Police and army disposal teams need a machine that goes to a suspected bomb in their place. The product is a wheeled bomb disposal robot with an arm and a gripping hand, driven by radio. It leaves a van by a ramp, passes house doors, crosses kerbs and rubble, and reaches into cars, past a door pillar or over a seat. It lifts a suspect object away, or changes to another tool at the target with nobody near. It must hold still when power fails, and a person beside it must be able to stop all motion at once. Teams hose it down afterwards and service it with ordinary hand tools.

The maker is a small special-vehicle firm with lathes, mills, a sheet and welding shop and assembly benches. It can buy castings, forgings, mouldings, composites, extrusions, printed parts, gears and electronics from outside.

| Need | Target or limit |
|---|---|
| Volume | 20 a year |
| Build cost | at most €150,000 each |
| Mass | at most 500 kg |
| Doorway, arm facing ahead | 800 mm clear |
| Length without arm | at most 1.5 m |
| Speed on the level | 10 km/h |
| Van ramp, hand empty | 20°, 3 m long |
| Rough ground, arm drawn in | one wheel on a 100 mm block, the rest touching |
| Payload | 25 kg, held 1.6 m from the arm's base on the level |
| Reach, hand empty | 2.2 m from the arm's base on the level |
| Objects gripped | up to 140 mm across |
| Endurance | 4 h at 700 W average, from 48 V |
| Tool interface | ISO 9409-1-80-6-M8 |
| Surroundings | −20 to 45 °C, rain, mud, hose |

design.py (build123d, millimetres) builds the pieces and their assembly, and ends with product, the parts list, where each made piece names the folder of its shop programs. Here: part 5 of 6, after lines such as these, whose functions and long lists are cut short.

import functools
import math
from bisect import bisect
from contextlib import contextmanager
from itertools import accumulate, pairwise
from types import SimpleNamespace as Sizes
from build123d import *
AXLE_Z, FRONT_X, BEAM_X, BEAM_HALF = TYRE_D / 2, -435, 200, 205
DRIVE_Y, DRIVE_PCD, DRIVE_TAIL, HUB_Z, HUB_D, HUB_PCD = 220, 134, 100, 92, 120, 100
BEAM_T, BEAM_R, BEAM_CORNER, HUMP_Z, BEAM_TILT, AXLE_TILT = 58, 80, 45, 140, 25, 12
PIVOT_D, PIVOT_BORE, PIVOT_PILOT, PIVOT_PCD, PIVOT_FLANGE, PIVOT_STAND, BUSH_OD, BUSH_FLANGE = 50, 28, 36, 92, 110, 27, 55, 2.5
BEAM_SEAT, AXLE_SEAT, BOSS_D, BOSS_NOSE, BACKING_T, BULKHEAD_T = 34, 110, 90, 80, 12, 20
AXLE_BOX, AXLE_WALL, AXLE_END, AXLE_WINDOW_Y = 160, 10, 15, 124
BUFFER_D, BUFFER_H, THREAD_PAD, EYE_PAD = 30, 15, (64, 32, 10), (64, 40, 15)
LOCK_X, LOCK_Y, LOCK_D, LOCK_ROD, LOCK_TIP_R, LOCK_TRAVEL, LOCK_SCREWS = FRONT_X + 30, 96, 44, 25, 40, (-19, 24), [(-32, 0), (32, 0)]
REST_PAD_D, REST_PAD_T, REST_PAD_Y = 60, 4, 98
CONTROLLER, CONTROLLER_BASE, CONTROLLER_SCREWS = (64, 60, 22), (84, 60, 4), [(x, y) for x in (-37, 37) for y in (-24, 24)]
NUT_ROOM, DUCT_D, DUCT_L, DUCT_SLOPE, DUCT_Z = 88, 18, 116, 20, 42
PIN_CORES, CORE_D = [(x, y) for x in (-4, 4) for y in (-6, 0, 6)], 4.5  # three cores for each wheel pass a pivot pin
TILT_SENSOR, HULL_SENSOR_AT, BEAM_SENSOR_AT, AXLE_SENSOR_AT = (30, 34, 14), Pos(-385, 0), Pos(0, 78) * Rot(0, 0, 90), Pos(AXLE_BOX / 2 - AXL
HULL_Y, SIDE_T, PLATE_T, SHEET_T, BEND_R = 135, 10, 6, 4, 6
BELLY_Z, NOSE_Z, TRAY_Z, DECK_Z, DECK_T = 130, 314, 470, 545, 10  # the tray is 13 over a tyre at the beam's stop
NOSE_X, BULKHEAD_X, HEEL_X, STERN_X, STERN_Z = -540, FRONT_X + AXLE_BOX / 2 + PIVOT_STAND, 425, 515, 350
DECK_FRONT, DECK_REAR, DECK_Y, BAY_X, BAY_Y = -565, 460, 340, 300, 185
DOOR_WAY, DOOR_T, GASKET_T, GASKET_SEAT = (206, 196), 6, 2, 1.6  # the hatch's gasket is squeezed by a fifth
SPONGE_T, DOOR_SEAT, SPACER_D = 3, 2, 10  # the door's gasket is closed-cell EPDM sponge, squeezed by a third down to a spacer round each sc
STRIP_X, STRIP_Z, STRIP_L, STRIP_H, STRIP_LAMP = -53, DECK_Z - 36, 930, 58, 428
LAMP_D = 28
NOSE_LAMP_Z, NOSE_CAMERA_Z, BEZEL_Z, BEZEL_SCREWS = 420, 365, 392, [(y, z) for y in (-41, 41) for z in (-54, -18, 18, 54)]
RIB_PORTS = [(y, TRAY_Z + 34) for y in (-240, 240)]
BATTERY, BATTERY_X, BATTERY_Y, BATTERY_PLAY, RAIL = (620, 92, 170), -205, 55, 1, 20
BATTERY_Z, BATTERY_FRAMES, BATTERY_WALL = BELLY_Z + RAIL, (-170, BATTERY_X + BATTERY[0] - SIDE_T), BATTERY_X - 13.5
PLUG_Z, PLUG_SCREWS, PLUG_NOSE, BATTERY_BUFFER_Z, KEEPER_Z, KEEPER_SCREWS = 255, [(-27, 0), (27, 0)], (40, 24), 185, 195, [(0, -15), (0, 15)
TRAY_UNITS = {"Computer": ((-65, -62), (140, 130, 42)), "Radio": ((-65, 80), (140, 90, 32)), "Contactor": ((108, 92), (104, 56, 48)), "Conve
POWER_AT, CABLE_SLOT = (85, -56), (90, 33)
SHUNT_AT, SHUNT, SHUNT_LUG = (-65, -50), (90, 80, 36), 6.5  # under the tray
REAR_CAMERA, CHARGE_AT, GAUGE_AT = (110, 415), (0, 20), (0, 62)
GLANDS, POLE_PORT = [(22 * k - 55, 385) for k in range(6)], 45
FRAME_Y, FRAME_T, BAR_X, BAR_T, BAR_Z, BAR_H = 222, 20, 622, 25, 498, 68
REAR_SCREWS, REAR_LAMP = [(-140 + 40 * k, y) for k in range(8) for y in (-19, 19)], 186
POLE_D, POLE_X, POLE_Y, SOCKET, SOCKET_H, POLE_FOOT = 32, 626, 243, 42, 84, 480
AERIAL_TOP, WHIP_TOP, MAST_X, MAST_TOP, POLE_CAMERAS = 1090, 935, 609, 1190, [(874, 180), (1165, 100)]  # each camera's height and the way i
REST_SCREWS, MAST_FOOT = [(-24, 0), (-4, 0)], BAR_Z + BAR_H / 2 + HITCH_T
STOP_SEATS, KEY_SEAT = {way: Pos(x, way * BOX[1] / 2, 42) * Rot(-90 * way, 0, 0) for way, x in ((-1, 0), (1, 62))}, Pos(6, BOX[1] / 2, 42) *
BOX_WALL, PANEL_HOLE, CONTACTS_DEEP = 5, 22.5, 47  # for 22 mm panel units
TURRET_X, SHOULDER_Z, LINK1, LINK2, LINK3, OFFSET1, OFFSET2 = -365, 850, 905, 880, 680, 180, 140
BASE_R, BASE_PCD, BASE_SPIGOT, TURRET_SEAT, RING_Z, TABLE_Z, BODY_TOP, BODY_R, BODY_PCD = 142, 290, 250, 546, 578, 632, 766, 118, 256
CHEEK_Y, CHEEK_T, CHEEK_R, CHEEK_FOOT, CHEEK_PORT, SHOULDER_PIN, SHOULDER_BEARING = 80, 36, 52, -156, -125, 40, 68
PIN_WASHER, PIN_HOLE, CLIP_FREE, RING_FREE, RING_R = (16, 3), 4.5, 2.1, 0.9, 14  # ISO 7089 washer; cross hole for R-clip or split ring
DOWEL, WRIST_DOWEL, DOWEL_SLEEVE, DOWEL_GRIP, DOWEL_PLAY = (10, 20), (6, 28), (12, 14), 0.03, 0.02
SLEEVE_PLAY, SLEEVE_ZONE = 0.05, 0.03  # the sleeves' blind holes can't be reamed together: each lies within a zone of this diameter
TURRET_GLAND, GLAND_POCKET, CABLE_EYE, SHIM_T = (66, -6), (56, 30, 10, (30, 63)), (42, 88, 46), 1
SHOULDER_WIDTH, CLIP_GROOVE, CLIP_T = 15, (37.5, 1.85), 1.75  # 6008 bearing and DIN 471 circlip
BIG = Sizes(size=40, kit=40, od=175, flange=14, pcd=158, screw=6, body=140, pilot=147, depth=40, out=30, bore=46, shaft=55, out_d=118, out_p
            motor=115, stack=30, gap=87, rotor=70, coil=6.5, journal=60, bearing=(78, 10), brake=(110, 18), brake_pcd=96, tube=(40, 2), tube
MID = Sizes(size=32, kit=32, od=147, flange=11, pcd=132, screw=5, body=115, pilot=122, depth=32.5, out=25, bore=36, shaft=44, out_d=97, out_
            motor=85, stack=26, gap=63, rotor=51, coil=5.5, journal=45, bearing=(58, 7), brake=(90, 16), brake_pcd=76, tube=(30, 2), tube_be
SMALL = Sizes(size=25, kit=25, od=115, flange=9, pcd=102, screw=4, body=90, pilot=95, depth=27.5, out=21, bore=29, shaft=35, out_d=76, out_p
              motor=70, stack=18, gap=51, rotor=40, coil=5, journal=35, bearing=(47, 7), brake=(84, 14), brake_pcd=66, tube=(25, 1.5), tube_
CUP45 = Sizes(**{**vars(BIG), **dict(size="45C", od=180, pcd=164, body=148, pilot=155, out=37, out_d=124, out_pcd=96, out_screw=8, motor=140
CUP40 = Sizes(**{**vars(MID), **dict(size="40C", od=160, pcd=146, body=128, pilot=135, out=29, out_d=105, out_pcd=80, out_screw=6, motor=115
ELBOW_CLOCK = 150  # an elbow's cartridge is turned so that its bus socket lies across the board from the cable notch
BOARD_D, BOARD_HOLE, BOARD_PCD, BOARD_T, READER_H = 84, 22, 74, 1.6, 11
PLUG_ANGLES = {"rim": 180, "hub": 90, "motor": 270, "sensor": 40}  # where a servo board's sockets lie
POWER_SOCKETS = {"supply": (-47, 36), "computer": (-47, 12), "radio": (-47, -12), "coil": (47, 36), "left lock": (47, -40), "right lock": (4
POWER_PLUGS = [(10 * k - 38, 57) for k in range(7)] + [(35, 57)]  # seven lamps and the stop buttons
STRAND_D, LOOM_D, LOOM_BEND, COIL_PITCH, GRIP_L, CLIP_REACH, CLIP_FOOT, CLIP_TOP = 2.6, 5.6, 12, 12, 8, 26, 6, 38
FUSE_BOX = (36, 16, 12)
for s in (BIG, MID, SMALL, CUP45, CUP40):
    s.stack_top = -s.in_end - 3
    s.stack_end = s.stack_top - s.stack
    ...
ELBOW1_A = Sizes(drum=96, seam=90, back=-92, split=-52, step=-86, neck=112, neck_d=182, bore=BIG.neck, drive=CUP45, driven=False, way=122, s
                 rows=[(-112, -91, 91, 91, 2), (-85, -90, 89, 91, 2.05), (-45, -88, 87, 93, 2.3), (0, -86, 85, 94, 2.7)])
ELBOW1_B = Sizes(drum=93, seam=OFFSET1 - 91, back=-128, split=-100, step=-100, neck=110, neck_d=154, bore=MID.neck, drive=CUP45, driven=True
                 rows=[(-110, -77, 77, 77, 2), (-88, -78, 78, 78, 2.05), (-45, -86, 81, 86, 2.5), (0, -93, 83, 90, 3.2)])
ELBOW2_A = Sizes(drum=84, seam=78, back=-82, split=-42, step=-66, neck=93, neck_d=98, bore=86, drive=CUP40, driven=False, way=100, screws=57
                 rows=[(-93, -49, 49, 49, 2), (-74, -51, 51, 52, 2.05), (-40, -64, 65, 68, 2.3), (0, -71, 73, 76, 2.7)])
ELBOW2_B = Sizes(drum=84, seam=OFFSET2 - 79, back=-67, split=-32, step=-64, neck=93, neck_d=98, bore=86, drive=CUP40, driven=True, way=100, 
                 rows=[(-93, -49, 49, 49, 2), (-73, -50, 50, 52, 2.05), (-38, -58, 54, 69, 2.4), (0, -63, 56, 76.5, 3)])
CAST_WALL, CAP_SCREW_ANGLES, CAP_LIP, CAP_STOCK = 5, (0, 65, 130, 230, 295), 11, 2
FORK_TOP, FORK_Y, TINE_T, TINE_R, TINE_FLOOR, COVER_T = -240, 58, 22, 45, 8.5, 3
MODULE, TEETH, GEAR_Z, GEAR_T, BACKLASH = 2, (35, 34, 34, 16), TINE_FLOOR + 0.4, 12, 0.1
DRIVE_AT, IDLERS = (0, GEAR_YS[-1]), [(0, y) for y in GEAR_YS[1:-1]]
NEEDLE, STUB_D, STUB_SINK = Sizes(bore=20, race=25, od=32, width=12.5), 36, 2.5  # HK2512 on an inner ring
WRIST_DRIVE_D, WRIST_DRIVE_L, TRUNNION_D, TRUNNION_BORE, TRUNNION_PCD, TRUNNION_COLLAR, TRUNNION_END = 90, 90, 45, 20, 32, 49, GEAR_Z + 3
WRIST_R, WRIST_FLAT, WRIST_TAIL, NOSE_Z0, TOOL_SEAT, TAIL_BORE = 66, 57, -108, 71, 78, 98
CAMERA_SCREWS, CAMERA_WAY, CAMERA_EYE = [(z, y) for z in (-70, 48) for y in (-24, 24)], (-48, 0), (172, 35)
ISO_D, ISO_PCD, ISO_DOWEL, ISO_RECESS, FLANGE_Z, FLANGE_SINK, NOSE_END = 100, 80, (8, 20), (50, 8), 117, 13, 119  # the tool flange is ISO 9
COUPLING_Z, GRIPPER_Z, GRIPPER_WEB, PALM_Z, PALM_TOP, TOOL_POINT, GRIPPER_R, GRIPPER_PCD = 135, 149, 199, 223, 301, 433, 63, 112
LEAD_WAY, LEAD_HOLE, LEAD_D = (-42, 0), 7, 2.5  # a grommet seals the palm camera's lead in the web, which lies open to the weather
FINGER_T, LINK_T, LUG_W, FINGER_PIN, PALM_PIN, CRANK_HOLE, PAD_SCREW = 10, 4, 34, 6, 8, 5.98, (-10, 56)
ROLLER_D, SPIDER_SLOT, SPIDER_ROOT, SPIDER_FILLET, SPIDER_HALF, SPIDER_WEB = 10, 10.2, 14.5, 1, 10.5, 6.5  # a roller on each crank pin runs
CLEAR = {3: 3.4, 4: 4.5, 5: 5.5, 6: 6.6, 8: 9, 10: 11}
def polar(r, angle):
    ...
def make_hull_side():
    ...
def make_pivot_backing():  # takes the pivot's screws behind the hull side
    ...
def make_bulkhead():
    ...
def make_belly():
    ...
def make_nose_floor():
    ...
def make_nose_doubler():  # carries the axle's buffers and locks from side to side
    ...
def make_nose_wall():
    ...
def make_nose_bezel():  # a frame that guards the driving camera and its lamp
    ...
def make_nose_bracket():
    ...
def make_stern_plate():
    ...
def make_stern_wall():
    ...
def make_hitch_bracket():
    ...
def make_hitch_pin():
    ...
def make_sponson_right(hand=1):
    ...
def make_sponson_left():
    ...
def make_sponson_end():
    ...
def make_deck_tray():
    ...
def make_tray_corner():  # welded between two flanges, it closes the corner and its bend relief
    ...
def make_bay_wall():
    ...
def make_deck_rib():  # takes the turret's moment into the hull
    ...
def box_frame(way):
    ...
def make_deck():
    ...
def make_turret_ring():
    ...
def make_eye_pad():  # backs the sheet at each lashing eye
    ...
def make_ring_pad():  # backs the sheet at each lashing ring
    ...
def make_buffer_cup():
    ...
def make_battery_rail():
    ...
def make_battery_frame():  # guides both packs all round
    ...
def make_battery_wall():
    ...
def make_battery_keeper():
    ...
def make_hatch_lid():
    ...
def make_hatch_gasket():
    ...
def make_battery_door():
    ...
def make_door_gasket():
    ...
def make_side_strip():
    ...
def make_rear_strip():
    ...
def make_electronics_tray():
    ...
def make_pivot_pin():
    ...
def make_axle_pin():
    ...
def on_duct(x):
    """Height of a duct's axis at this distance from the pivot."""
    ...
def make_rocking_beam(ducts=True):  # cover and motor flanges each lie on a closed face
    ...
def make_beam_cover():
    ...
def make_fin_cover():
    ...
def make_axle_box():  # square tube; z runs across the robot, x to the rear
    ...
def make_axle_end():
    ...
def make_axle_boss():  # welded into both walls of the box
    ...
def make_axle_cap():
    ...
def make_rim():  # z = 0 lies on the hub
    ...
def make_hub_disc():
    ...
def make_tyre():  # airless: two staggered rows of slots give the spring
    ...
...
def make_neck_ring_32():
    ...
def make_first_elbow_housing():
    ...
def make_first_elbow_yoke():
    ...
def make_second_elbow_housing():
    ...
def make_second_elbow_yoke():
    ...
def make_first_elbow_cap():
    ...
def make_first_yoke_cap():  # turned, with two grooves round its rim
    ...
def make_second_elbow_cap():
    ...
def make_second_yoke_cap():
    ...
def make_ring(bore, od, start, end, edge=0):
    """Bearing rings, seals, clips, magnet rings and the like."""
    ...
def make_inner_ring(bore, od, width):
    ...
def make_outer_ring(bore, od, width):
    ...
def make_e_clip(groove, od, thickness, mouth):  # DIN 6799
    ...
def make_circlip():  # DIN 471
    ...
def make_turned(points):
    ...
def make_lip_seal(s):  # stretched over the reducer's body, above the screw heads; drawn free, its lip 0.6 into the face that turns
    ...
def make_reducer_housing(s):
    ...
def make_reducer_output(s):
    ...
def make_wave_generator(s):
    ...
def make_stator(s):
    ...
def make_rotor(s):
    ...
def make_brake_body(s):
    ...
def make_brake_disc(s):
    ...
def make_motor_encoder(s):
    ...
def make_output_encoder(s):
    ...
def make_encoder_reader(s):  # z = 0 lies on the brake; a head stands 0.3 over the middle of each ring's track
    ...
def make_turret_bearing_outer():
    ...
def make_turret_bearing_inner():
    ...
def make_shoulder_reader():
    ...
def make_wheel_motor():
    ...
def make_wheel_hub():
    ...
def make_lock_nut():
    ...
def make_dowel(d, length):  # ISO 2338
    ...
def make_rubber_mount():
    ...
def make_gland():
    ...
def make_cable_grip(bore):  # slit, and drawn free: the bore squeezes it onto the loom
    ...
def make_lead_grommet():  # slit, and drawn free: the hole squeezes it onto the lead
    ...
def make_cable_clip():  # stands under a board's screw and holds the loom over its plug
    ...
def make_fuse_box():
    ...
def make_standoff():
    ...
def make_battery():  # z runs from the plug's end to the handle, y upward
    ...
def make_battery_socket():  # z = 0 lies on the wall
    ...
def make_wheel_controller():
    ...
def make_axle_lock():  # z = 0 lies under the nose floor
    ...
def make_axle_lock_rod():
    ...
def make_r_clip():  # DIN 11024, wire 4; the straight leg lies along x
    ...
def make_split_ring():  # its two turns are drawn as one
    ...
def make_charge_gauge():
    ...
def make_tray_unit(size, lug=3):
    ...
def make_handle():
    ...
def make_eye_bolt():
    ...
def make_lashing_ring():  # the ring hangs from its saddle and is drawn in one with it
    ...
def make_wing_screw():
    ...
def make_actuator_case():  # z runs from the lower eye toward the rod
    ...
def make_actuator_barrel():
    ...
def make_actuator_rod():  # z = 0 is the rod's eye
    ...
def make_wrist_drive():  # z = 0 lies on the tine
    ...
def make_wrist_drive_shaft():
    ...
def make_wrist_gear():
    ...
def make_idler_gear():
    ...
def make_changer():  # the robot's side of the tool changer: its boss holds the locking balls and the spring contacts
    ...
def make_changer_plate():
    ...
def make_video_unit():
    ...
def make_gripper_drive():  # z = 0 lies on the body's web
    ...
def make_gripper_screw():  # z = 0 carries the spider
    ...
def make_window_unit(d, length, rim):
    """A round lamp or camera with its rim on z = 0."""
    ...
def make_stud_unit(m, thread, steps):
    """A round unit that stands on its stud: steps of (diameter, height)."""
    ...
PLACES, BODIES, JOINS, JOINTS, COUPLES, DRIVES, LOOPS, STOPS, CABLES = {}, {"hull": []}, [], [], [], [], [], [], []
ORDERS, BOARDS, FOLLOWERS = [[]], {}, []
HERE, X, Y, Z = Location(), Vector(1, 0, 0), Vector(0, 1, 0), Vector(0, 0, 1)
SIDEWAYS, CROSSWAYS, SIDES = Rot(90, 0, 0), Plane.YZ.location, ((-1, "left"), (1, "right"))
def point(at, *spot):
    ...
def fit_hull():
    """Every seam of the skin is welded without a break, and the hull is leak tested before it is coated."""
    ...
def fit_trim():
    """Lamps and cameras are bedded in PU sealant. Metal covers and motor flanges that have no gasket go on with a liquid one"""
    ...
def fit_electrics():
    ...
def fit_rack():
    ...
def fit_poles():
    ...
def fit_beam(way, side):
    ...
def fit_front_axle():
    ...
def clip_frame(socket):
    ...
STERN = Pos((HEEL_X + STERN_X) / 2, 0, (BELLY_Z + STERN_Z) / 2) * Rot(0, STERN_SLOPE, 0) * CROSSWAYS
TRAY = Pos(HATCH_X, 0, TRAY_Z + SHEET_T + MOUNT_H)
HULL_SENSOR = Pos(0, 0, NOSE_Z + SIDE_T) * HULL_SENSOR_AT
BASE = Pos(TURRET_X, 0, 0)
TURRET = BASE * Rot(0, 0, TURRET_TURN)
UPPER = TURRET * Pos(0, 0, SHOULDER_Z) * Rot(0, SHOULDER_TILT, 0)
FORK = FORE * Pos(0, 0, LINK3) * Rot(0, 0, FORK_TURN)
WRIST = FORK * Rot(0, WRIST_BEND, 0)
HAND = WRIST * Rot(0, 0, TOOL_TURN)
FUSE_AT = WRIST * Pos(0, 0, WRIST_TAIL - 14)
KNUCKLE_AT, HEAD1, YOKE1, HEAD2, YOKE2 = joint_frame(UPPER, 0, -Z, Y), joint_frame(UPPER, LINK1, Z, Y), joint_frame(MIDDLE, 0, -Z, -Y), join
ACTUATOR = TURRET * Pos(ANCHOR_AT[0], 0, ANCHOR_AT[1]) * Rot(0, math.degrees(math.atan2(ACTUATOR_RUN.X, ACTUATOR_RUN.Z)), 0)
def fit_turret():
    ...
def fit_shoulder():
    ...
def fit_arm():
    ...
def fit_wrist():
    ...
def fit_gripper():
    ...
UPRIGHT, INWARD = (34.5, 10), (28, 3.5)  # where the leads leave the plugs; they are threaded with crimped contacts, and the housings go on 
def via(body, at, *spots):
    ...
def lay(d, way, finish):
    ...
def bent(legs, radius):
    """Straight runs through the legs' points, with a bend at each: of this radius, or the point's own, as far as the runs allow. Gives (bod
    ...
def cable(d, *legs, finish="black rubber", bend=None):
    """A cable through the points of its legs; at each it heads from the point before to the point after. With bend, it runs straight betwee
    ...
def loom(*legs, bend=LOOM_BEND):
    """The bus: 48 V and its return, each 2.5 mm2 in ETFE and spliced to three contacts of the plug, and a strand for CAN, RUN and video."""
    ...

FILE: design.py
def coil(body, at, radius, quarters, start, pitch):
    """A slack coil about a joint's axis, from the axis outward: it winds up and unwinds as the joint turns."""
    corners = [(*polar(radius * math.sqrt(2), 45 + 90 * k), start + pitch * (k + 1) / 4) for k in range(quarters)]
    return [(*stop, radius) for stop in via(body, at, (0, 0, start), (radius, 0, start), *corners)]


def plug(board, socket, *steps):
    """From a servo board's socket: steps of (radius, height over the board) and, if they leave the socket's line, degrees."""
    return via(*BOARDS[board], *((*polar(r, PLUG_ANGLES[socket] + sum(aside)), z) for r, z, *aside in steps))


def out_of_tube(joint, s, driven):
    """The end of a cartridge's cable tube, on the driven link."""
    return via(driven, BOARDS[joint][1], (0, 0, s.brake_end - READER_H - BOARD_T - s.out))


def at_clip(joint, socket, *heights):
    body, board = BOARDS[joint]
    return via(body, board * clip_frame(socket), *((CLIP_REACH, 0, z) for z in heights))


def through_roll(joint, s, driven, radius):
    """From the hub socket through its clip, three turns round the axis inside the link, and back down the axis through the cable tube."""
    low, (_, y, _) = CLIP_TOP + 22, point(clip_frame("hub"), CLIP_REACH, 0, 0)
    turns = coil(*BOARDS[joint], radius, 12, low + 3 * COIL_PITCH, -COIL_PITCH)
    return plug(joint, "hub", INWARD) + at_clip(joint, "hub", INWARD[1], low) + via(*BOARDS[joint], (radius, y, low)) + turns[::-1] + via(*BOARDS[joint], (0, 0, -22)) + out_of_tube(joint, s, driven)


def through_elbow(joint, e, at, driven, radius, quarters):
    """From the hub socket through its grip and the cable tube, round a coil in the yoke, and into the yoke's neck."""
    turns = coil(driven, at, radius, quarters, -COIL_PITCH * quarters / 4, COIL_PITCH)
    return plug(joint, "hub", INWARD, (0, INWARD[1]), (0, -22)) + out_of_tube(joint, e.drive, driven) + turns + via(driven, at, (-radius / 2, radius, 2), (26 - e.neck, 0, 0))


def onto_roll(joint, radius, clip=False):
    """Along a link's bore, at this radius past the coil, into the rim socket."""
    past = plug(joint, "rim", (0, 170), (radius, 120), (radius, 58))
    return past + (at_clip(joint, "rim", CLIP_TOP + 4, CLIP_TOP - GRIP_L - 3) + plug(joint, "rim", (UPRIGHT[0], 14)) if clip else plug(joint, "rim", (UPRIGHT[0], 30))) + plug(joint, "rim", UPRIGHT)


def onto_elbow(joint, e, at):
    """From the neck, round the motor, through the notch in the housing's lip and across the board to the rim socket."""
    s, notch = e.drive, ELBOW_CLOCK - 180 - PLUG_ANGLES["rim"]
    beside, tail = -s.motor / 2 - 10.5, point(cartridge_frame(e), 0, 0, s.tail)[2]
    return (via(BOARDS[joint][0], at, (beside, 0, 0), (beside, 0, tail - 2.5), (-e.way / 2 - 6, 0, e.split + CAP_LIP + 1))
            + plug(joint, "rim", (e.way / 2 + 1, 5, notch), (32, 7, notch), (10, 22, notch - 20), (UPRIGHT[0], 22), UPRIGHT))


def lay_motor_leads(joint, s, at):
    host, outside, angle = BOARDS[joint][0], s.brake[0] / 2 + 2.6, -PLUG_ANGLES["motor"] + 25
    step_out = [(*polar(outside + 1, angle), s.tail - 7), (*polar(s.motor / 2 + 3, angle), s.tail - 4)] if s in (CUP45, CUP40) else []
    over_screw = (40, 13, -25) if s is SMALL else (37, 11, -26)
    cable(4, plug(joint, "motor", UPRIGHT, (34, 24, -8), (33.5, 20, -20), over_screw, (outside - 0.5, 1, -28)),
          via(host, at, (*polar(outside, angle + 2), s.brake_end), *step_out, (*polar(max(outside, s.motor / 2 + 7), angle), s.tail + 4), (*polar(s.motor / 2 + 6, angle), s.stack_end - 4), (*polar(s.motor / 2 - 3, angle), s.stack_end - 3.4)), finish="orange rubber")
    cable(2, plug(joint, "motor", UPRIGHT, (35, 22, 8), (37, 16, 20), (43, 3, 24), (44, -8, 24), (40, -READER_H - BOARD_T, 24)), finish="red rubber")  # brake
    cable(2, plug(joint, "sensor", (39, 2), (44, 0), (44.5, -4), (42, -5.8)), finish="grey rubber")  # encoder reader


def from_contactor(lane, low=False):
    """Down through the tray's slot: the wheels' cores from the lower row of outputs, all else from the upper."""
    (x, y), (length, width, _) = TRAY_UNITS["Contactor"]
    x, z, slot = (x - length / 2 + 8 + 5 * lane, 16, CABLE_SLOT[1] + 8) if low else (x - length / 2 + 4 + 7.5 * lane, 36, CABLE_SLOT[1] - 1)
    return via("hull", TRAY, (x, y - width / 2, z), (x, slot, z), (x, slot, -50))


def from_power_board(lane, aside=0):
    """aside: how far a plug's second cable runs beside its first."""
    x, y = (a + b for a, b in zip(POWER_AT, POWER_PLUGS[lane]))
    beside = x + aside
    return via("hull", TRAY, (x, y, 18), (beside, y + 4, 30), (beside, y + 17, 30), (beside, CABLE_SLOT[1] - 7, 10), (beside, CABLE_SLOT[1] - 7, -30))


def from_radio(lane):
    (x, y), (length, *_) = TRAY_UNITS["Radio"]
    x, y = x - length / 2, y - 30 + 12 * lane
    return via("hull", TRAY, (x, y, 18), (x - 24, y, 16), (x - 40, y, -4), (x - 40, y, -45))


def lay_supply():
    back = BATTERY_WALL - 20
    for lane, (y, colour) in enumerate((way * BATTERY_Y + side, colour) for way in (-1, 1) for side, colour in ((7, "red"), (-7, "black"))):
        cable(7, via("hull", Pos(back, y, PLUG_Z), (0, 0, 0), (-26, 0, 0), (-26, 0, 100), (200, 0, 135)), from_contactor(lane)[::-1], finish=f"{colour} rubber", bend=24)
    for lane, d, spot, depth in ((11, 7, CHARGE_AT, -11), (12, 2.5, GAUGE_AT, 0)):
        door = STERN * Pos(*spot, PLATE_T + DOOR_SEAT + DOOR_T)
        cable(d, via("hull", door, (0, 0, depth), (0, 0, -30)), via("hull", HERE, (440, 0, 350), (300, 10, 385)), from_contactor(lane)[::-1], bend=22)
    cable(6, via("hull", TRAY * Pos(*SHUNT_AT), (SHUNT[0] / 2, 0, -18), (80, 0, -18), (150, 40, -64)), from_contactor(10)[::-1], bend=20)
    cable(4, via("hull", TRAY, (56, 80, 40), (36, 80, 39), (16, 80, 33), (5, 80, 28)), finish="blue rubber")  # the arm's video pair to the radio
    cable(5, via("hull", TRAY, (56, 110, 38), (42, 110, 38), (34, 110, 26)))  # contactor to converter
    ways = {"supply": [(30, -12, 34), (24, 4, 30), (28, 36, 20), (31, 59, 16)], "computer": [(32, -44, 32), (18, -44, 34), (5, -44, 30)],
            "radio": [(28, -66, 34), (14, -30, 40), (14, 24, 30), (12, 44, 22), (5, 50, 20)], "coil": [(136, -12, 34), (142, 30, 42), (132, 64, 42)]}
    for name, way in ways.items():
        cable(4, via("hull", TRAY * Pos(*POWER_AT), (*POWER_SOCKETS[name], 18)), via("hull", TRAY, *way))
    for way, side in SIDES:
        x, y = POWER_SOCKETS[f"{side} lock"]
        cable(3, via("hull", TRAY * Pos(*POWER_AT), (x, y, 18), (x + 4, y + 4, 32), (x + 14, y + 20, 30)), via("hull", TRAY, (142 + 2 * way, 14, 18), (142 + 2 * way, 27, 2), (140, 27, -34)),
              via("hull", HERE, (60, way * 80, 385), (-300, way * LOCK_Y, 392), (LOCK_X + 15, way * LOCK_Y, 392)))
    cable(4, via("hull", TRAY, (-100, 3, 20), (-100, 35, 20)), finish="blue rubber")  # computer to radio
    cable(4, via("hull", TRAY, (-10, 3, 34), (-6, 18, 36), (40, 44, 42), (60, 64, 42)), finish="violet rubber")  # CAN to the distribution unit
    cable(3, via("hull", TRAY, (-135, -62, 20), (-178, -62, 20), (-178, -62, -80)), via("hull", HULL_SENSOR, (110, -30, 20), (40, 0, 7), (TILT_SENSOR[0] / 2, 0, 7)), finish="violet rubber", bend=12)  # computer to the hull's tilt sensor

def lay_wheel_cables():
    """Each controller has two cores of 4 mm2 and a lead for CAN and RUN; each motor three cores of 6 mm2 and a lead for its brake and Hall sensors."""
    inlet, flank, feeds, bend = -CONTROLLER[0] / 2, CONTROLLER[1] / 2, ((-1, "red"), (0, "black"), (1, "violet")), 15
    (column, row), face, wall = PIN_CORES[-1], HULL_Y + PIVOT_STAND, BATTERY_Y + BATTERY[1] / 2 + 6
    for first, (way, side) in zip((0, 9), SIDES):
        beam, wheel, drop = f"{side} beam", f"{side} front wheel", BULKHEAD_X + BULKHEAD_T + 22
        for k, colour in feeds:
            pin, lane = Pos(0, way * column, AXLE_Z + row * k), first + 1 + k
            cable(CORE_D, from_contactor(lane, low=True), via("hull", HERE, (10, way * (24 - 8 * k), 345), (drop, way * (24 - 8 * k), 345)), via("hull", pin, (drop, 0, 0), (BULKHEAD_X - 60, 0, 0)),
                  via("front axle", pin, (BULKHEAD_X - 130, 0, 0), (FRONT_X - 58, 0, 0), (FRONT_X - 58, way * 50, 0), (FRONT_X - AXLE_BOX / 2 + 13, way * (AXLE_WINDOW_Y + inlet - column), 0)), finish=f"{colour} rubber", bend=bend)
            cable(5, via(*BOARDS[wheel], (6 * k, flank, 12), (6 * k, 47, 12), (6 * k, 47, 42), (6 * k, 24, 76 - 6 * k), (DRIVE_Y - 30 - AXLE_WINDOW_Y, 24, 76 - 6 * k)), finish="orange rubber", bend=16)
        cable(4, via(*BOARDS[wheel], (0, -flank, 12), (0, -47, 12), (0, -47, 42), (0, -24, 76), (DRIVE_Y - 30 - AXLE_WINDOW_Y, -24, 76)), finish="grey rubber", bend=bend)
        for along, name in ((-1, "middle"), (1, "rear")):
            wheel, under_cover = f"{side} {name} wheel", BEAM_T - 3
            mouth = NUT_ROOM - (under_cover - DUCT_Z) / math.tan(math.radians(DUCT_SLOPE))
            for k, colour in feeds:
                pin, lane = Pos(BEAM_X + along * column, 0, AXLE_Z + row * k), first + 4 + 3 * (along > 0) + k
                cable(CORE_D, from_contactor(lane, low=True), via("hull", Pos(BEAM_X + along * (30 - 24 * k), way * wall, 0), (0, 0, 370), (0, 0, 300)), via("hull", pin, (0, way * wall, 0), (0, way * (HULL_Y + 18), 0)),
                      via(beam, pin, (0, way * (face + 26), 0), (0, way * (face + under_cover), 0)),
                      via(beam, Pos(BEAM_X, 0, AXLE_Z + 5 * k), *((along * x, way * (face + on_duct(x)), 0) for x in (mouth, BEAM_HALF + inlet))), finish=f"{colour} rubber", bend=bend)
                x = 7 + 7 * k
                cable(5, via(*BOARDS[wheel], (x, flank, 10), (x, 59, 10), (x - 22, 59, 33), (x - 22, math.sqrt((DRIVE_TAIL / 2 - 6) ** 2 - (x - 22) ** 2), 33)), finish="orange rubber", bend=16)
            cable(4, via(*BOARDS[wheel], (8, -flank, 10), (8, -57, 10), (-14, -57, 33), (-14, -42, 33)), finish="grey rubber", bend=bend)
        cable(3, via(beam, Pos(BEAM_X, way * face, AXLE_Z), *((x, way * y, z) for x, y, z in ((0, BEAM_SEAT + 7, 63), (0, BEAM_SEAT + 7, 46), (56, BEAM_SEAT + 8, 40), (62, on_duct(62) - 5, 0),
                                                                                            (BEAM_HALF + inlet, on_duct(BEAM_HALF + inlet) - 5, 0)))), finish="violet rubber", bend=10)  # tilt sensor
    cable(3, via("front axle", Pos(FRONT_X, 0, AXLE_Z) * SIDEWAYS * AXLE_SENSOR_AT, (0, 0, TILT_SENSOR[2])), via(*BOARDS["left front wheel"], (-14, 0, CONTROLLER[2])), finish="violet rubber")  # tilt sensor
    for x, y in ((412, 60), (420, 110), (225, 60)):  # static earth leads
        cable(9, via("hull", Pos(x, y, 0), (0, 0, BELLY_Z - PLATE_T), (2, 0, 70), (16, 0, 30), (44, 0, 6)), finish="#d9c21c rubber")


def up_the_turret(lane, x, y):
    """A feed from the distribution unit through the turret's hollow drive, at x and y off its axis."""
    return from_contactor(lane) + via("hull", Pos(0, y, 0), (40, 0, 366 + x), (TURRET_X + x, 0, 366 + x), (TURRET_X + x, 0, 440)) + via("turret", BASE, (x, y, TABLE_Z))


def lay_arm_cables():
    link, middle, fore, fork, box = "upper link", "middle link", "fore link", "fork", "wrist box"
    loom(from_contactor(4), via("hull", HERE, (40, 20, 400), (-230, 20, 390)), plug("turret", "rim", (80, 28), (UPRIGHT[0], 28), UPRIGHT))
    loom(up_the_turret(5, -4, 4), plug("shoulder", "rim", (UPRIGHT[0], 40), UPRIGHT))
    port, left, right = SHOULDER_Z + CHEEK_PORT, TURRET * cheek_frame(-1), TURRET * cheek_frame(1)
    loom(up_the_turret(6, -4, -4), via("turret", TURRET, (-4, -24, port - 2)), via("turret", left, (-4, CHEEK_PORT - 2, 23), (-4, -90, 23), (0, -50, 30), (0, 0, 30)),
         via(link, left, (0, 0, 12)), via(link, UPPER, (0, 0, 0), (0, 0, 200)), onto_roll("upper roll", 62))
    for lane, way, cheek in ((7, -1, left), (8, 1, right)):  # accessory sockets, each on a fuse of its own
        cable(5, up_the_turret(lane, 4, 4 * way), via("turret", cheek, (-6 * way, CHEEK_PORT + 4, -64), (-6 * way, CHEEK_PORT + 4, CHEEK_T + SHEET_T - 11)), bend=16)
    loom(through_roll("upper roll", BIG, "head", 40), onto_elbow("first elbow", ELBOW1_A, HEAD1))
    loom(through_elbow("first elbow", ELBOW1_B, YOKE1, "yoke", 45, 9), through_roll("middle roll", MID, "yoke", 40)[::-1])
    loom(onto_roll("middle roll", 58)[::-1], onto_elbow("second elbow", ELBOW2_A, HEAD2))
    loom(through_elbow("second elbow", ELBOW2_B, YOKE2, fore, 38, 5), onto_roll("fork roll", 40, clip=True))
    tine, floor, back, drive = FORK * tine_frame(-1), TINE_FLOOR + 6.5, FORK_Y - WRIST_DRIVE_L, DRIVE_AT[1]  # the bus runs through the wrist drive
    loom(through_roll("fork roll", SMALL, fork, 26), via(fork, FORK, (0, 0, FORK_TOP + 3), (0, -46, FORK_TOP + 3), (0, -46, drive - 10), (0, back, drive - 10)), bend=11)
    loom(via(fork, FORK, (0, back, drive + 6)), via(fork, tine, (0, drive + 6, floor), (30, -140, floor), (-30, -100, floor), (24, -62, floor), (0, -36, TINE_T - 3.3), (0, 0, TINE_T - 3.3), (0, 0, 6)),
         via(box, WRIST, (0, -FORK_Y, 0), (0, -45.5, 0), (0, -45.5, -46)), plug("tool roll", "rim", (UPRIGHT[0], 25), UPRIGHT), bend=10.5)
    lid, (way_x, _) = WRIST * camera_frame(), CAMERA_WAY
    length, _, height = FUSE_BOX
    loom(plug("tool roll", "hub", INWARD, (14.5, 4), (14.5, 40)), via(box, FUSE_AT, (6 - length / 2, 0, height + 22), (6 - length / 2, 0, height)), bend=10.5)
    cable(3, via(box, FUSE_AT, (length / 2 - 6, 3, height), (length / 2 - 6, 3, height + 16), (0, 24, height + 36)), plug("tool roll", "hub", (-3, 34), (-3, 21.4)), bend=10)  # slip ring
    for y, start in ((-3, via(box, FUSE_AT, (length / 2 - 6, -3, height), (length / 2 - 6, -3, height + 62))), (3, plug("tool roll", "hub", (3, 21.4), (3, 34)))):  # the video unit's feed, and the palm camera's lead
        cable(3, start, via(box, lid, (way_x, y, -14), (way_x - 4, y, 38), (-41, y, 38)), bend=10)
    cable(3, via(box, lid, (19, 0, CAMERA_EYE[1]), (CAMERA_EYE[0] - 50, 0, CAMERA_EYE[1])))
    cable(5, via("hand", HAND, (0, 0, TOOL_SEAT + SMALL.brake_end + 6), (0, 0, FLANGE_Z)))  # slip ring to the changer's contacts
    cable(4, via("hand", HAND, (0, 42, GRIPPER_Z), (0, 42, GRIPPER_Z + 12), (0, 35, GRIPPER_Z + 24)))  # gripper drive
    cable(LEAD_D, via("hand", HAND, (*LEAD_WAY, GRIPPER_Z), (*LEAD_WAY, PALM_Z - 8), (-20, 0, PALM_Z - 4), (-18, 0, PALM_Z + 36), (-6, 0, PALM_Z + 39), (0, 0, PALM_TOP - 34)), bend=8)  # palm camera
    gland = TURRET * anchor_frame() * Pos(*TURRET_GLAND)
    inside = bent([plug("shoulder", "motor", UPRIGHT, (UPRIGHT[0], 68)), via("turret", gland, (0, 0, -42), (0, 0, 22))], 22)
    outside = bent([via("actuator", ACTUATOR * Pos(CABLE_EYE), (0, 0, 0), (0, 0, 20), (14, 0, 80), (14, 0, 150)), via("actuator", ACTUATOR, (29, CABLE_EYE[1], 222))], 22)
    lay(6, inside + outside, "black rubber")  # between gland and cable eye it hangs free, and is longest with the link upright
    cable(3, plug("shoulder", "sensor", (39, 2), (48, 8)), via("turret", TURRET, (44, 6, port - 22), (10, 44, port - 24), (0, 56, port - 4), (0, 70, port)), via("turret", right, (0, CHEEK_PORT, 10), (0, CHEEK_PORT + 20, 22), (0, -54, 22)), finish="grey rubber")


def lay_lamps_and_aerials():
    floor, inside = TRAY_Z + SHEET_T + 5, DECK_Y - SHEET_T

    def gland(k):
        return via("hull", Pos(STERN_X, *GLANDS[k]), (-190, 0, 10), (-20, 0, 0), (0, 0, 0), (PLATE_T + 14, 0, 0), (PLATE_T + 28, 0, 0))

    def onto_tray(x, way):
        return via("hull", HERE, (x, way * 70, TRAY_Z - 8), (x, way * 112, floor), (x, way * 190, floor))

    for lane, way in enumerate((-1, 1)):
        front, rear, near = STRIP_X - STRIP_LAMP, STRIP_X + STRIP_LAMP, 5 * lane
        cable(3, from_power_board(lane), onto_tray(60, way), via("hull", HERE, (-130, *RIB_PORTS[lane]), (-230, *RIB_PORTS[lane]), (front + 14, way * 290, STRIP_Z), (front, way * (inside - 14), STRIP_Z), (front, way * DECK_Y, STRIP_Z)))
        cable(3, from_power_board(2 + lane), onto_tray(110, way), via("hull", HERE, (rear - 60, way * 262, floor + 8), (rear, way * (inside - 18), STRIP_Z), (rear, way * DECK_Y, STRIP_Z)))
        cable(3, from_power_board(4 + lane), gland(near), via("hull", HERE, (562, way * 56, 420), (572, way * 62, 486), (584, way * 110, BAR_Z), (BAR_X - 20, way * (REAR_LAMP - 4), BAR_Z), (BAR_X, way * REAR_LAMP, BAR_Z), (BAR_X + BAR_T, way * REAR_LAMP, BAR_Z)))
        pole, head = Pos(POLE_X, way * POLE_Y, 0), (WHIP_TOP if way > 0 else AERIAL_TOP - POLE_PORT - 16)
        loop = via("hull", pole * Pos(0, 0, AERIAL_TOP), (-16, 0, -POLE_PORT), (-40, 0, -36), (-80, 0, -9), (-107, 0, 14), (-110, 0, 52), (-84, 0, 96), (-45.5, 0, 130)) if way < 0 else []
        cable(5, from_radio(3 * lane), gland(1 + 3 * lane), via("hull", HERE, (566, way * 36, 410), (578, way * 56, 482), (580, way * 100, 486), (590, way * 170, 450), (606, way * 222, 428)), via("hull", pole, (0, 0, BAR_Z - BAR_H / 2 - 8), (0, 0, POLE_FOOT + 30), (0, 0, head)), loop)
        (z, angle), y = POLE_CAMERAS[lane], 3 * way
        camera = [(16, 0, -POLE_PORT), (34, 0, -POLE_PORT - 2), (48, 0, -POLE_PORT), (54, 0, -31)] if lane == 0 else [(16, 0, -POLE_PORT), (31.5, 0, -POLE_PORT)]  # into the case, behind the front plate
        cable(4, from_radio(1 + lane), gland(2 + lane), via("hull", HERE, (572, 3 * y, 410), (MAST_X - 4, y, 490), (MAST_X, y, MAST_FOOT), (MAST_X, y, z - POLE_PORT - 24)), via("hull", Pos(MAST_X, 0, z) * Rot(0, 0, angle), *camera))
    cable(4, from_radio(4), via("hull", HERE, (-260, 70, 378), (-400, 56, 374), (-440, 30, 370), (NOSE_X + 74, 4, NOSE_CAMERA_Z), (NOSE_X - PLATE_T + 50, 0, NOSE_CAMERA_Z)))  # nose camera
    cable(4, from_radio(5), via("hull", Pos(0, *REAR_CAMERA), (-60, 0, -14), (380, 0, -4), (STERN_X + PLATE_T - 50, 0, 0)))
    cable(3, from_power_board(6), via("hull", HERE, (-100, -50, 365), (-300, -50, 380), (NOSE_X + 50, 0, NOSE_LAMP_Z), (NOSE_X - PLATE_T + SHEET_T, 0, NOSE_LAMP_Z)))  # nose lamp
    for way, x in ((-1, 4), (1, 18)):  # the stop buttons' cables share a plug, behind which they are spliced in series
        cable(4, from_power_board(7, 5 * (way < 0)), onto_tray(135, way), via("hull", box_frame(way), (-30, 0, -45), (3, 0, -10), (x, -14 * way, 14)),
              via("hull", box_frame(way) * STOP_SEATS[way], (-8, 0, -72), (0, 0, -CONTACTS_DEEP)), finish="yellow rubber")
    cable(3, via("hull", TRAY, (42, 59, 14), (42, 47, 10), (42, 38, -2), (42, 38, -30)), onto_tray(85, 1), via("hull", box_frame(1), (-36, -6, -45), (-5, -5, -10), (0, -16, 16)),
          via("hull", box_frame(1) * KEY_SEAT, (0, 0, -66), (0, 0, -CONTACTS_DEEP)), finish="grey rubber")  # key switch


def copies(name, piece):
    return [at * piece for at in PLACES[name]]


def made(folder, material, finish, **more):
    return {"folder": folder, "material": material, "finish": finish, **more}


def sleeve_holes(seats, d):
    return [{"at": point(seat, 0, 0, -DOWEL_SLEEVE[1] / 4), "d": d, "size": "H7", "position": SLEEVE_ZONE} for seat in seats]


def unit(name, material, finish, grams, threads=None):
    return {"bought": name, "material": material, "finish": finish, "grams": grams, **({"threads": threads} if threads else {})}


if __name__ == "__main__":
    fit_hull()
    wheels = [wheel for way, side in SIDES for wheel in fit_beam(way, side)] + fit_front_axle()
    fit_trim()
    fit_turret()
    fit_electrics()
    fit_rack()
    fit_poles()
    fit_shoulder()
    fit_arm()
    fit_wrist()
    fit_gripper()
    lay_supply()
    lay_wheel_cables()
    lay_arm_cables()
    lay_lamps_and_aerials()

    assembly = Compound(children=[
        *copies("Belly", make_belly()),  # Belly
        *copies("Rear bar", make_rear_bar()),  # Rear bar
        *copies("Hull side", make_hull_side()),  # Hull side
        *copies("Pivot backing", make_pivot_backing()),  # Pivot backing
        *copies("Bulkhead", make_bulkhead()),  # Bulkhead
        *copies("Nose floor", make_nose_floor()),  # Nose floor
        *copies("Nose doubler", make_nose_doubler()),  # Nose doubler
        *copies("Nose wall", make_nose_wall()),  # Nose wall
        *copies("Nose bezel", make_nose_bezel()),  # Nose bezel
        *copies("Stern plate", make_stern_plate()),  # Stern plate
        *copies("Stern wall", make_stern_wall()),  # Stern wall
        *copies("Sponson left", make_sponson_left()),  # Sponson left
        *copies("Sponson right", make_sponson_right()),  # Sponson right
        *copies("Sponson end", make_sponson_end()),  # Sponson end
        *copies("Buffer cup", make_buffer_cup()),  # Buffer cup
        *copies("Deck tray", make_deck_tray()),  # Deck tray
        *copies("Tray corner", make_tray_corner()),  # Tray corner
        *copies("Eye pad", make_eye_pad()),  # Eye pad
        *copies("Ring pad", make_ring_pad()),  # Ring pad
        *copies("Deck rib", make_deck_rib()),  # Deck rib
        *copies("Bay wall", make_bay_wall()),  # Bay wall
        *copies("Deck", make_deck()),  # Deck
        *copies("Turret ring", make_turret_ring()),  # Turret ring
        *copies("Nose bracket", make_nose_bracket()),  # Nose bracket
        *copies("Hitch bracket", make_hitch_bracket()),  # Hitch bracket
        *copies("Frame arm", make_frame_arm()),  # Frame arm
        *copies("Mast shelf", make_mast_shelf()),  # Mast shelf
        *copies("Battery rail", make_battery_rail()),  # Battery rail
        *copies("Battery frame", make_battery_frame()),  # Battery frame
        *copies("Battery wall", make_battery_wall()),  # Battery wall
        *copies("Battery keeper", make_battery_keeper()),  # Battery keeper
        *copies("Pole socket", make_pole_socket()),  # Pole socket
        *copies("Side strip", make_side_strip()),  # Side strip
        *copies("Rear strip", make_rear_strip()),  # Rear strip
        *copies("Hatch lid", make_hatch_lid()),  # Hatch lid
        *copies("Battery door", make_battery_door()),  # Battery door
        *copies("Beam cover", make_beam_cover()),  # Beam cover
        *copies("Axle cap", make_axle_cap()),  # Axle cap
        *copies("Hatch gasket", make_hatch_gasket()),  # Hatch gasket
        *copies("Door gasket", make_door_gasket()),  # Door gasket
        *copies("Electronics tray", make_electronics_tray()),  # Electronics tray
        *copies("Hitch pin", make_hitch_pin()),  # Hitch pin
        *copies("Actuator pin", make_actuator_pin()),  # Actuator pin
        *copies("Guide pin", make_guide_pin()),  # Guide pin
        *copies("Palm pin", make_palm_pin()),  # Palm pin
        *copies("Finger pin", make_finger_pin()),  # Finger pin
        *copies("Trunnion", make_trunnion()),  # Trunnion
        *copies("Idler stub", make_idler_stub()),  # Idler stub
        *copies("Tool flange", make_tool_flange()),  # Tool flange
        *copies("Spider", make_spider()),  # Spider
        *copies("Pivot pin", make_pivot_pin()),  # Pivot pin
        *copies("Axle pin", make_axle_pin()),  # Axle pin
        *copies("Shoulder pin", make_shoulder_pin()),  # Shoulder pin
        *copies("Rocking beam", make_rocking_beam()),  # Rocking beam
        *copies("Axle box", make_axle_box()),  # Axle box
        *copies("Axle end", make_axle_end()),  # Axle end
        *copies("Axle boss", make_axle_boss()),  # Axle boss
        *copies("Fin cover", make_fin_cover()),  # Fin cover
        *copies("Rim", make_rim()),  # Rim
        *copies("Hub disc", make_hub_disc()),  # Hub disc
        *copies("Tyre", make_tyre()),  # Tyre
        *copies("Pole sleeve", make_pole_sleeve()),  # Pole sleeve
        *copies("Aerial pole", make_aerial_pole()),  # Aerial pole
        *copies("Whip pole", make_whip_pole()),  # Whip pole
        *copies("Aerial bracket", make_aerial_bracket()),  # Aerial bracket
        *copies("Pole cap", make_pole_cap()),  # Pole cap
        *copies("Control box left", make_control_box_left()),  # Control box left
        *copies("Control box right", make_control_box_right()),  # Control box right
        *copies("Rack plate", make_rack_plate()),  # Rack plate
        *copies("Tool stand", make_tool_stand()),  # Tool stand
        *copies("Camera pole", make_camera_pole()),  # Camera pole
        *copies("Camera collar", make_camera_collar()),  # Camera collar
        *copies("Cradle post", make_cradle_post()),  # Cradle post
        *copies("Cradle ring", make_cradle_ring()),  # Cradle ring
        *copies("Tool rest", make_tool_rest()),  # Tool rest
        *copies("Stand plate", make_stand_plate()),  # Stand plate
        *copies("Stand cap", make_stand_cap()),  # Stand cap
        *copies("Mast foot", make_mast_foot()),  # Mast foot
        *copies("Turret base", make_turret_base()),  # Turret base
        *copies("Turret table", make_turret_table()),  # Turret table
        *copies("Turret shim", make_turret_shim()),  # Turret shim
        *copies("Turret body", make_turret_body()),  # Turret body
        *copies("Cheek", make_cheek()),  # Cheek
        *copies("Anchor", make_anchor()),  # Anchor
        *copies("Actuator clamp", make_actuator_clamp()),  # Actuator clamp
        *copies("Shoulder ring", make_shoulder_ring()),  # Shoulder ring
        *copies("End ring", make_end_ring()),  # End ring
        *copies("Fork band", make_fork_band()),  # Fork band
        *copies("Fork root", make_fork_root()),  # Fork root
        *copies("Cheek cover", make_cheek_cover()),  # Cheek cover
        *copies("Knuckle", make_knuckle()),  # Knuckle
        *copies("Upper link", make_upper_link()),  # Upper link
        *copies("Middle link", make_middle_link()),  # Middle link
        *copies("Fore link", make_fore_link()),  # Fore link
        *copies("First elbow housing", make_first_elbow_housing()),  # First elbow housing
        *copies("First elbow yoke", make_first_elbow_yoke()),  # First elbow yoke
        *copies("Second elbow housing", make_second_elbow_housing()),  # Second elbow housing
        *copies("Second elbow yoke", make_second_elbow_yoke()),  # Second elbow yoke
        *copies("First elbow cap", make_first_elbow_cap()),  # First elbow cap
        *copies("First yoke cap", make_first_yoke_cap()),  # First yoke cap
        *copies("Second elbow cap", make_second_elbow_cap()),  # Second elbow cap

        *copies("Second yoke cap", make_second_yoke_cap()),  # Second yoke cap
        *copies("Tine", make_tine()),  # Tine
        *copies("Cable tine", make_cable_tine()),  # Cable tine
        *copies("Wrist box", make_wrist_box()),  # Wrist box
        *copies("Tail cap", make_tail_cap()),  # Tail cap
        *copies("Camera housing", make_camera_housing()),  # Camera housing
        *copies("Gripper body", make_gripper_body()),  # Gripper body
        *copies("Palm", make_palm()),  # Palm
        *copies("Tine cover", make_tine_cover()),  # Tine cover
        *copies("Port cap", make_port_cap()),  # Port cap
        *copies("Outer link", make_outer_link()),  # Outer link
        *copies("Inner link", make_inner_link()),  # Inner link
        *copies("Finger", make_finger()),  # Finger
        *copies("Link bush", make_link_bush()),  # Link bush
        *copies("Finger core", make_finger_core()),  # Finger core
        *copies("Finger pad", make_finger_pad()),  # Finger pad
        *copies("Servo board", make_servo_board()),  # Servo board
        *copies("Power board", make_power_board()),  # Power board
        *copies("Motor housing 40", make_motor_housing_40()),  # Motor housing 40
        *copies("Rotor shaft 40", make_rotor_shaft_40()),  # Rotor shaft 40
        *copies("Cable tube 40", make_cable_tube_40()),  # Cable tube 40
        *copies("Drive ring 40", make_drive_ring_40()),  # Drive ring 40
        *copies("Neck ring 40", make_neck_ring_40()),  # Neck ring 40
        *copies("Reducer housing 40", make_reducer_housing(BIG)),  # Reducer housing 40
        *copies("Reducer output 40", make_reducer_output(BIG)),  # Reducer output 40
        *copies("Wave generator 40", make_wave_generator(BIG)),  # Wave generator 40
        *copies("Motor stator 40", make_stator(BIG)),  # Motor stator 40
        *copies("Motor rotor 40", make_rotor(BIG)),  # Motor rotor 40
        *copies("Rotor bearing outer ring 40", make_outer_ring(BIG.journal, *BIG.bearing)),  # Rotor bearing outer ring 40
        *copies("Rotor bearing inner ring 40", make_inner_ring(BIG.journal, *BIG.bearing)),  # Rotor bearing inner ring 40
        *copies("Tube bearing outer ring 40", make_outer_ring(BIG.tube[0], *BIG.tube_bearing)),  # Tube bearing outer ring 40
        *copies("Tube bearing inner ring 40", make_inner_ring(BIG.tube[0], *BIG.tube_bearing)),  # Tube bearing inner ring 40
        *copies("Brake body 40", make_brake_body(BIG)),  # Brake body 40
        *copies("Brake disc 40", make_brake_disc(BIG)),  # Brake disc 40
        *copies("Motor encoder 40", make_motor_encoder(BIG)),  # Motor encoder 40
        *copies("Output encoder 40", make_output_encoder(BIG)),  # Output encoder 40
        *copies("Lip seal 40", make_lip_seal(BIG)),  # Lip seal 40
        *copies("Output dowel 40", make_dowel(*BIG.dowel)),  # Output dowel 40
        *copies("Motor housing 32", make_motor_housing_32()),  # Motor housing 32
        *copies("Rotor shaft 32", make_rotor_shaft_32()),  # Rotor shaft 32
        *copies("Cable tube 32", make_cable_tube_32()),  # Cable tube 32
        *copies("Drive ring 32", make_drive_ring_32()),  # Drive ring 32
        *copies("Neck ring 32", make_neck_ring_32()),  # Neck ring 32
        *copies("Reducer housing 32", make_reducer_housing(MID)),  # Reducer housing 32
        *copies("Reducer output 32", make_reducer_output(MID)),  # Reducer output 32
        *copies("Wave generator 32", make_wave_generator(MID)),  # Wave generator 32
        *copies("Motor stator 32", make_stator(MID)),  # Motor stator 32
        *copies("Motor rotor 32", make_rotor(MID)),  # Motor rotor 32
        *copies("Rotor bearing outer ring 32", make_outer_ring(MID.journal, *MID.bearing)),  # Rotor bearing outer ring 32
        *copies("Rotor bearing inner ring 32", make_inner_ring(MID.journal, *MID.bearing)),  # Rotor bearing inner ring 32
        *copies("Tube bearing outer ring 32", make_outer_ring(MID.tube[0], *MID.tube_bearing)),  # Tube bearing outer ring 32
        *copies("Tube bearing inner ring 32", make_inner_ring(MID.tube[0], *MID.tube_bearing)),  # Tube bearing inner ring 32
        *copies("Brake body 32", make_brake_body(MID)),  # Brake body 32
        *copies("Brake disc 32", make_brake_disc(MID)),  # Brake disc 32
        *copies("Motor encoder 32", make_motor_encoder(MID)),  # Motor encoder 32
        *copies("Output encoder 32", make_output_encoder(MID)),  # Output encoder 32
        *copies("Lip seal 32", make_lip_seal(MID)),  # Lip seal 32
        *copies("Output dowel 32", make_dowel(*MID.dowel)),  # Output dowel 32
        *copies("Motor housing 25", make_motor_housing_25()),  # Motor housing 25
        *copies("Motor housing 45C", make_motor_housing_45c()),  # Motor housing 45C
        *copies("Motor housing 40C", make_motor_housing_40c()),  # Motor housing 40C
        *copies("Rotor shaft 25", make_rotor_shaft_25()),  # Rotor shaft 25
        *copies("Cable tube 25", make_cable_tube_25()),  # Cable tube 25
        *copies("Cable tube 45C", make_cable_tube_45c()),  # Cable tube 45C
        *copies("Cable tube 40C", make_cable_tube_40c()),  # Cable tube 40C
        *copies("Drive ring 25", make_drive_ring_25()),  # Drive ring 25
        *copies("Reducer housing 25", make_reducer_housing(SMALL)),  # Reducer housing 25
        *copies("Reducer output 25", make_reducer_output(SMALL)),  # Reducer output 25
        *copies("Wave generator 25", make_wave_generator(SMALL)),  # Wave generator 25
        *copies("Motor stator 25", make_stator(SMALL)),  # Motor stator 25
        *copies("Motor rotor 25", make_rotor(SMALL)),  # Motor rotor 25
        *copies("Rotor bearing outer ring 25", make_outer_ring(SMALL.journal, *SMALL.bearing)),  # Rotor bearing outer ring 25
        *copies("Rotor bearing inner ring 25", make_inner_ring(SMALL.journal, *SMALL.bearing)),  # Rotor bearing inner ring 25
        *copies("Tube bearing outer ring 25", make_outer_ring(SMALL.tube[0], *SMALL.tube_bearing)),  # Tube bearing outer ring 25
        *copies("Tube bearing inner ring 25", make_inner_ring(SMALL.tube[0], *SMALL.tube_bearing)),  # Tube bearing inner ring 25
        *copies("Brake body 25", make_brake_body(SMALL)),  # Brake body 25
        *copies("Brake disc 25", make_brake_disc(SMALL)),  # Brake disc 25
        *copies("Motor encoder 25", make_motor_encoder(SMALL)),  # Motor encoder 25
        *copies("Output encoder 25", make_output_encoder(SMALL)),  # Output encoder 25
        *copies("Lip seal 25", make_lip_seal(SMALL)),  # Lip seal 25
        *copies("Output dowel 25", make_dowel(*SMALL.dowel)),  # Output dowel 25
        *copies("Reducer housing 45C", make_reducer_housing(CUP45)),  # Reducer housing 45C
        *copies("Reducer output 45C", make_reducer_output(CUP45)),  # Reducer output 45C
        *copies("Wave generator 45C", make_wave_generator(CUP45)),  # Wave generator 45C
        *copies("Motor stator 45C", make_stator(CUP45)),  # Motor stator 45C
        *copies("Motor rotor 45C", make_rotor(CUP45)),  # Motor rotor 45C
        *copies("Lip seal 45C", make_lip_seal(CUP45)),  # Lip seal 45C
        *copies("Reducer housing 40C", make_reducer_housing(CUP40)),  # Reducer housing 40C
        *copies("Reducer output 40C", make_reducer_output(CUP40)),  # Reducer output 40C
        *copies("Wave generator 40C", make_wave_generator(CUP40)),  # Wave generator 40C
        *copies("Motor stator 40C", make_stator(CUP40)),  # Motor stator 40C
        *copies("Motor rotor 40C", make_rotor(CUP40)),  # Motor rotor 40C
        *copies("Lip seal 40C", make_lip_seal(CUP40)),  # Lip seal 40C
        *copies("Encoder reader 40", make_encoder_reader(BIG)),  # Encoder reader 40
        *copies("Encoder reader 32", make_encoder_reader(MID)),  # Encoder reader 32
        *copies("Encoder reader 25", make_encoder_reader(SMALL)),  # Encoder reader 25
        *copies("Slip ring body", make_turned([(0, 5.5), (10.95, 5.5), (10.95, 34), (0, 34)])),  # Slip ring body
        *copies("Slip ring rotor", make_turned([(0, -6), (10.95, -6), (10.95, 5.2), (0, 5.2)])),  # Slip ring rotor
        *copies("Turret bearing outer ring", make_turret_bearing_outer()),  # Turret bearing outer ring
        *copies("Turret bearing inner ring", make_turret_bearing_inner()),  # Turret bearing inner ring
        *copies("Turret seal", make_turned([(122, 0), (133, 0), (133, 1.5), (129, 3.6), (126, 3.6), (122, 1.5)])),  # Turret seal
        *copies("Shoulder bearing outer ring", make_outer_ring(SHOULDER_PIN, SHOULDER_BEARING, SHOULDER_WIDTH)),  # Shoulder bearing outer ring
        *copies("Shoulder bearing inner ring", make_inner_ring(SHOULDER_PIN, SHOULDER_BEARING, SHOULDER_WIDTH)),  # Shoulder bearing inner ring
        *copies("Shoulder encoder", make_ring(SHOULDER_PIN, 54, 19, 25)),  # Shoulder encoder
        *copies("Shoulder reader", make_shoulder_reader()),  # Shoulder reader
        *copies("Actuator case", make_actuator_case()),  # Actuator case
        *copies("Actuator barrel", make_actuator_barrel()),  # Actuator barrel
        *copies("Actuator rod", make_actuator_rod()),  # Actuator rod
        *copies("Wheel motor", make_wheel_motor()),  # Wheel motor
        *copies("Wheel hub", make_wheel_hub()),  # Wheel hub
        *copies("Wheel controller", make_wheel_controller()),  # Wheel controller
        *copies("Axle lock", make_axle_lock()),  # Axle lock
        *copies("Axle lock rod", make_axle_lock_rod()),  # Axle lock rod
        *copies("Rest pad", make_stud_unit(8, 10, [(REST_PAD_D, REST_PAD_T)])),  # Rest pad
        *copies("Wrist drive", make_wrist_drive()),  # Wrist drive
        *copies("Wrist drive shaft", make_wrist_drive_shaft()),  # Wrist drive shaft
        *copies("Wrist gear", make_wrist_gear()),  # Wrist gear
        *copies("Idler gear", make_idler_gear()),  # Idler gear
        *copies("Needle bearing", make_ring(NEEDLE.race + 0.04, NEEDLE.od, GEAR_Z, GEAR_Z + GEAR_T, 0.3)),  # Needle bearing
        *copies("Needle bearing inner ring", make_ring(NEEDLE.bore, NEEDLE.race, TINE_FLOOR, TINE_FLOOR + NEEDLE.width, 0.3)),  # Needle bearing inner ring
        *copies("Tool changer", make_changer()),  # Tool changer
        *copies("Changer plate", make_changer_plate()),  # Changer plate
        *copies("Gripper drive", make_gripper_drive()),  # Gripper drive
        *copies("Gripper screw", make_gripper_screw()),  # Gripper screw
        *copies("Crank pin", make_turned([(0, 0), (3.005, 0, -0.3), (3.005, 18, -0.3), (0, 18)])),  # Crank pin
        *copies("Crank roller", make_ring(FINGER_PIN + 0.04, ROLLER_D, -FINGER_T / 2, FINGER_T / 2, 0.3)),  # Crank roller
        *copies("E-clip", make_e_clip(5, 11, 0.7, 4.1)),  # E-clip
        *copies("Circlip", make_circlip()),  # Circlip
        *copies("Pin washer", make_ring(17, 30, 0, PIN_WASHER[1])),  # Pin washer
        *copies("R-clip", make_r_clip()),  # R-clip
        *copies("Split ring", make_split_ring()),  # Split ring
        *copies("Gland", make_gland()),  # Gland
        *copies("Mast stud", make_stud_unit(8, 12, [(18, 12), (13, 22)])),  # Mast stud
        *copies("Cheek stud", make_stud_unit(6, 8, [(12, 4), (18, 22)])),  # Cheek stud
        *copies("Cradle stud", make_stud_unit(8, 14, [(13, 2)])),  # Cradle stud
        *copies("Cable bush", make_turned([(9, -12, 0.4), (TRUNNION_BORE / 2 + 0.03, -12, -0.3), (TRUNNION_BORE / 2 + 0.03, 0), (9, 0, 0.4)])),  # Cable bush
        *copies("Cable grip 40", make_cable_grip(BIG.tube[0] - 2 * BIG.tube[1])),  # Cable grip 40
        *copies("Cable grip 32", make_cable_grip(MID.tube[0] - 2 * MID.tube[1])),  # Cable grip 32
        *copies("Cable grip 25", make_cable_grip(SMALL.tube[0] - 2 * SMALL.tube[1])),  # Cable grip 25
        *copies("Lead grommet", make_lead_grommet()),  # Lead grommet
        *copies("Cable clip", make_cable_clip()),  # Cable clip
        *copies("Branch fuse", make_fuse_box()),  # Branch fuse
        *copies("Pivot bush", make_turned([(PIVOT_D / 2 + 0.02, -16), (BUSH_OD / 2 + 0.03, -16, -0.5), (BUSH_OD / 2 + 0.03, 0), (32.5, 0), (32.5, BUSH_FLANGE), (PIVOT_D / 2 + 0.02, BUSH_FLANGE)])),  # Pivot bush
        *copies("Lock nut", make_lock_nut()),  # Lock nut
        *copies("Buffer", make_stud_unit(8, 20, [(BUFFER_D, BUFFER_H)])),  # Buffer
        *copies("Rubber mount", make_rubber_mount()),  # Rubber mount
        *copies("Standoff", make_standoff()),  # Standoff
        *copies("Battery", make_battery()),  # Battery
        *copies("Battery socket", make_battery_socket()),  # Battery socket
        *copies("Charge gauge", make_charge_gauge()),  # Charge gauge
        *copies("Computer", make_tray_unit(TRAY_UNITS["Computer"][1])),  # Computer
        *copies("Radio", make_tray_unit(TRAY_UNITS["Radio"][1])),  # Radio
        *copies("Contactor", make_tray_unit(TRAY_UNITS["Contactor"][1])),  # Contactor
        *copies("Converter", make_tray_unit(TRAY_UNITS["Converter"][1])),  # Converter
        *copies("Shunt regulator", make_tray_unit(SHUNT, SHUNT_LUG)),  # Shunt regulator
        *copies("Tilt sensor", make_tray_unit(TILT_SENSOR)),  # Tilt sensor
        *copies("Handle", make_handle()),  # Handle
        *copies("Wing screw", make_wing_screw()),  # Wing screw
        *copies("Door spacer", make_ring(CLEAR[5], SPACER_D, 0, DOOR_SEAT)),  # Door spacer
        *copies("Lashing eye", make_eye_bolt()),  # Lashing eye
        *copies("Lashing ring", make_lashing_ring()),  # Lashing ring
        *copies("Edge lamp", make_window_unit(LAMP_D, SHEET_T, 5)),  # Edge lamp
        *copies("Camera", make_window_unit(LAMP_D, 50, 3)),  # Camera
        *copies("Palm camera", make_window_unit(20, 34, 2)),  # Palm camera
        *copies("Video unit", make_video_unit()),  # Video unit
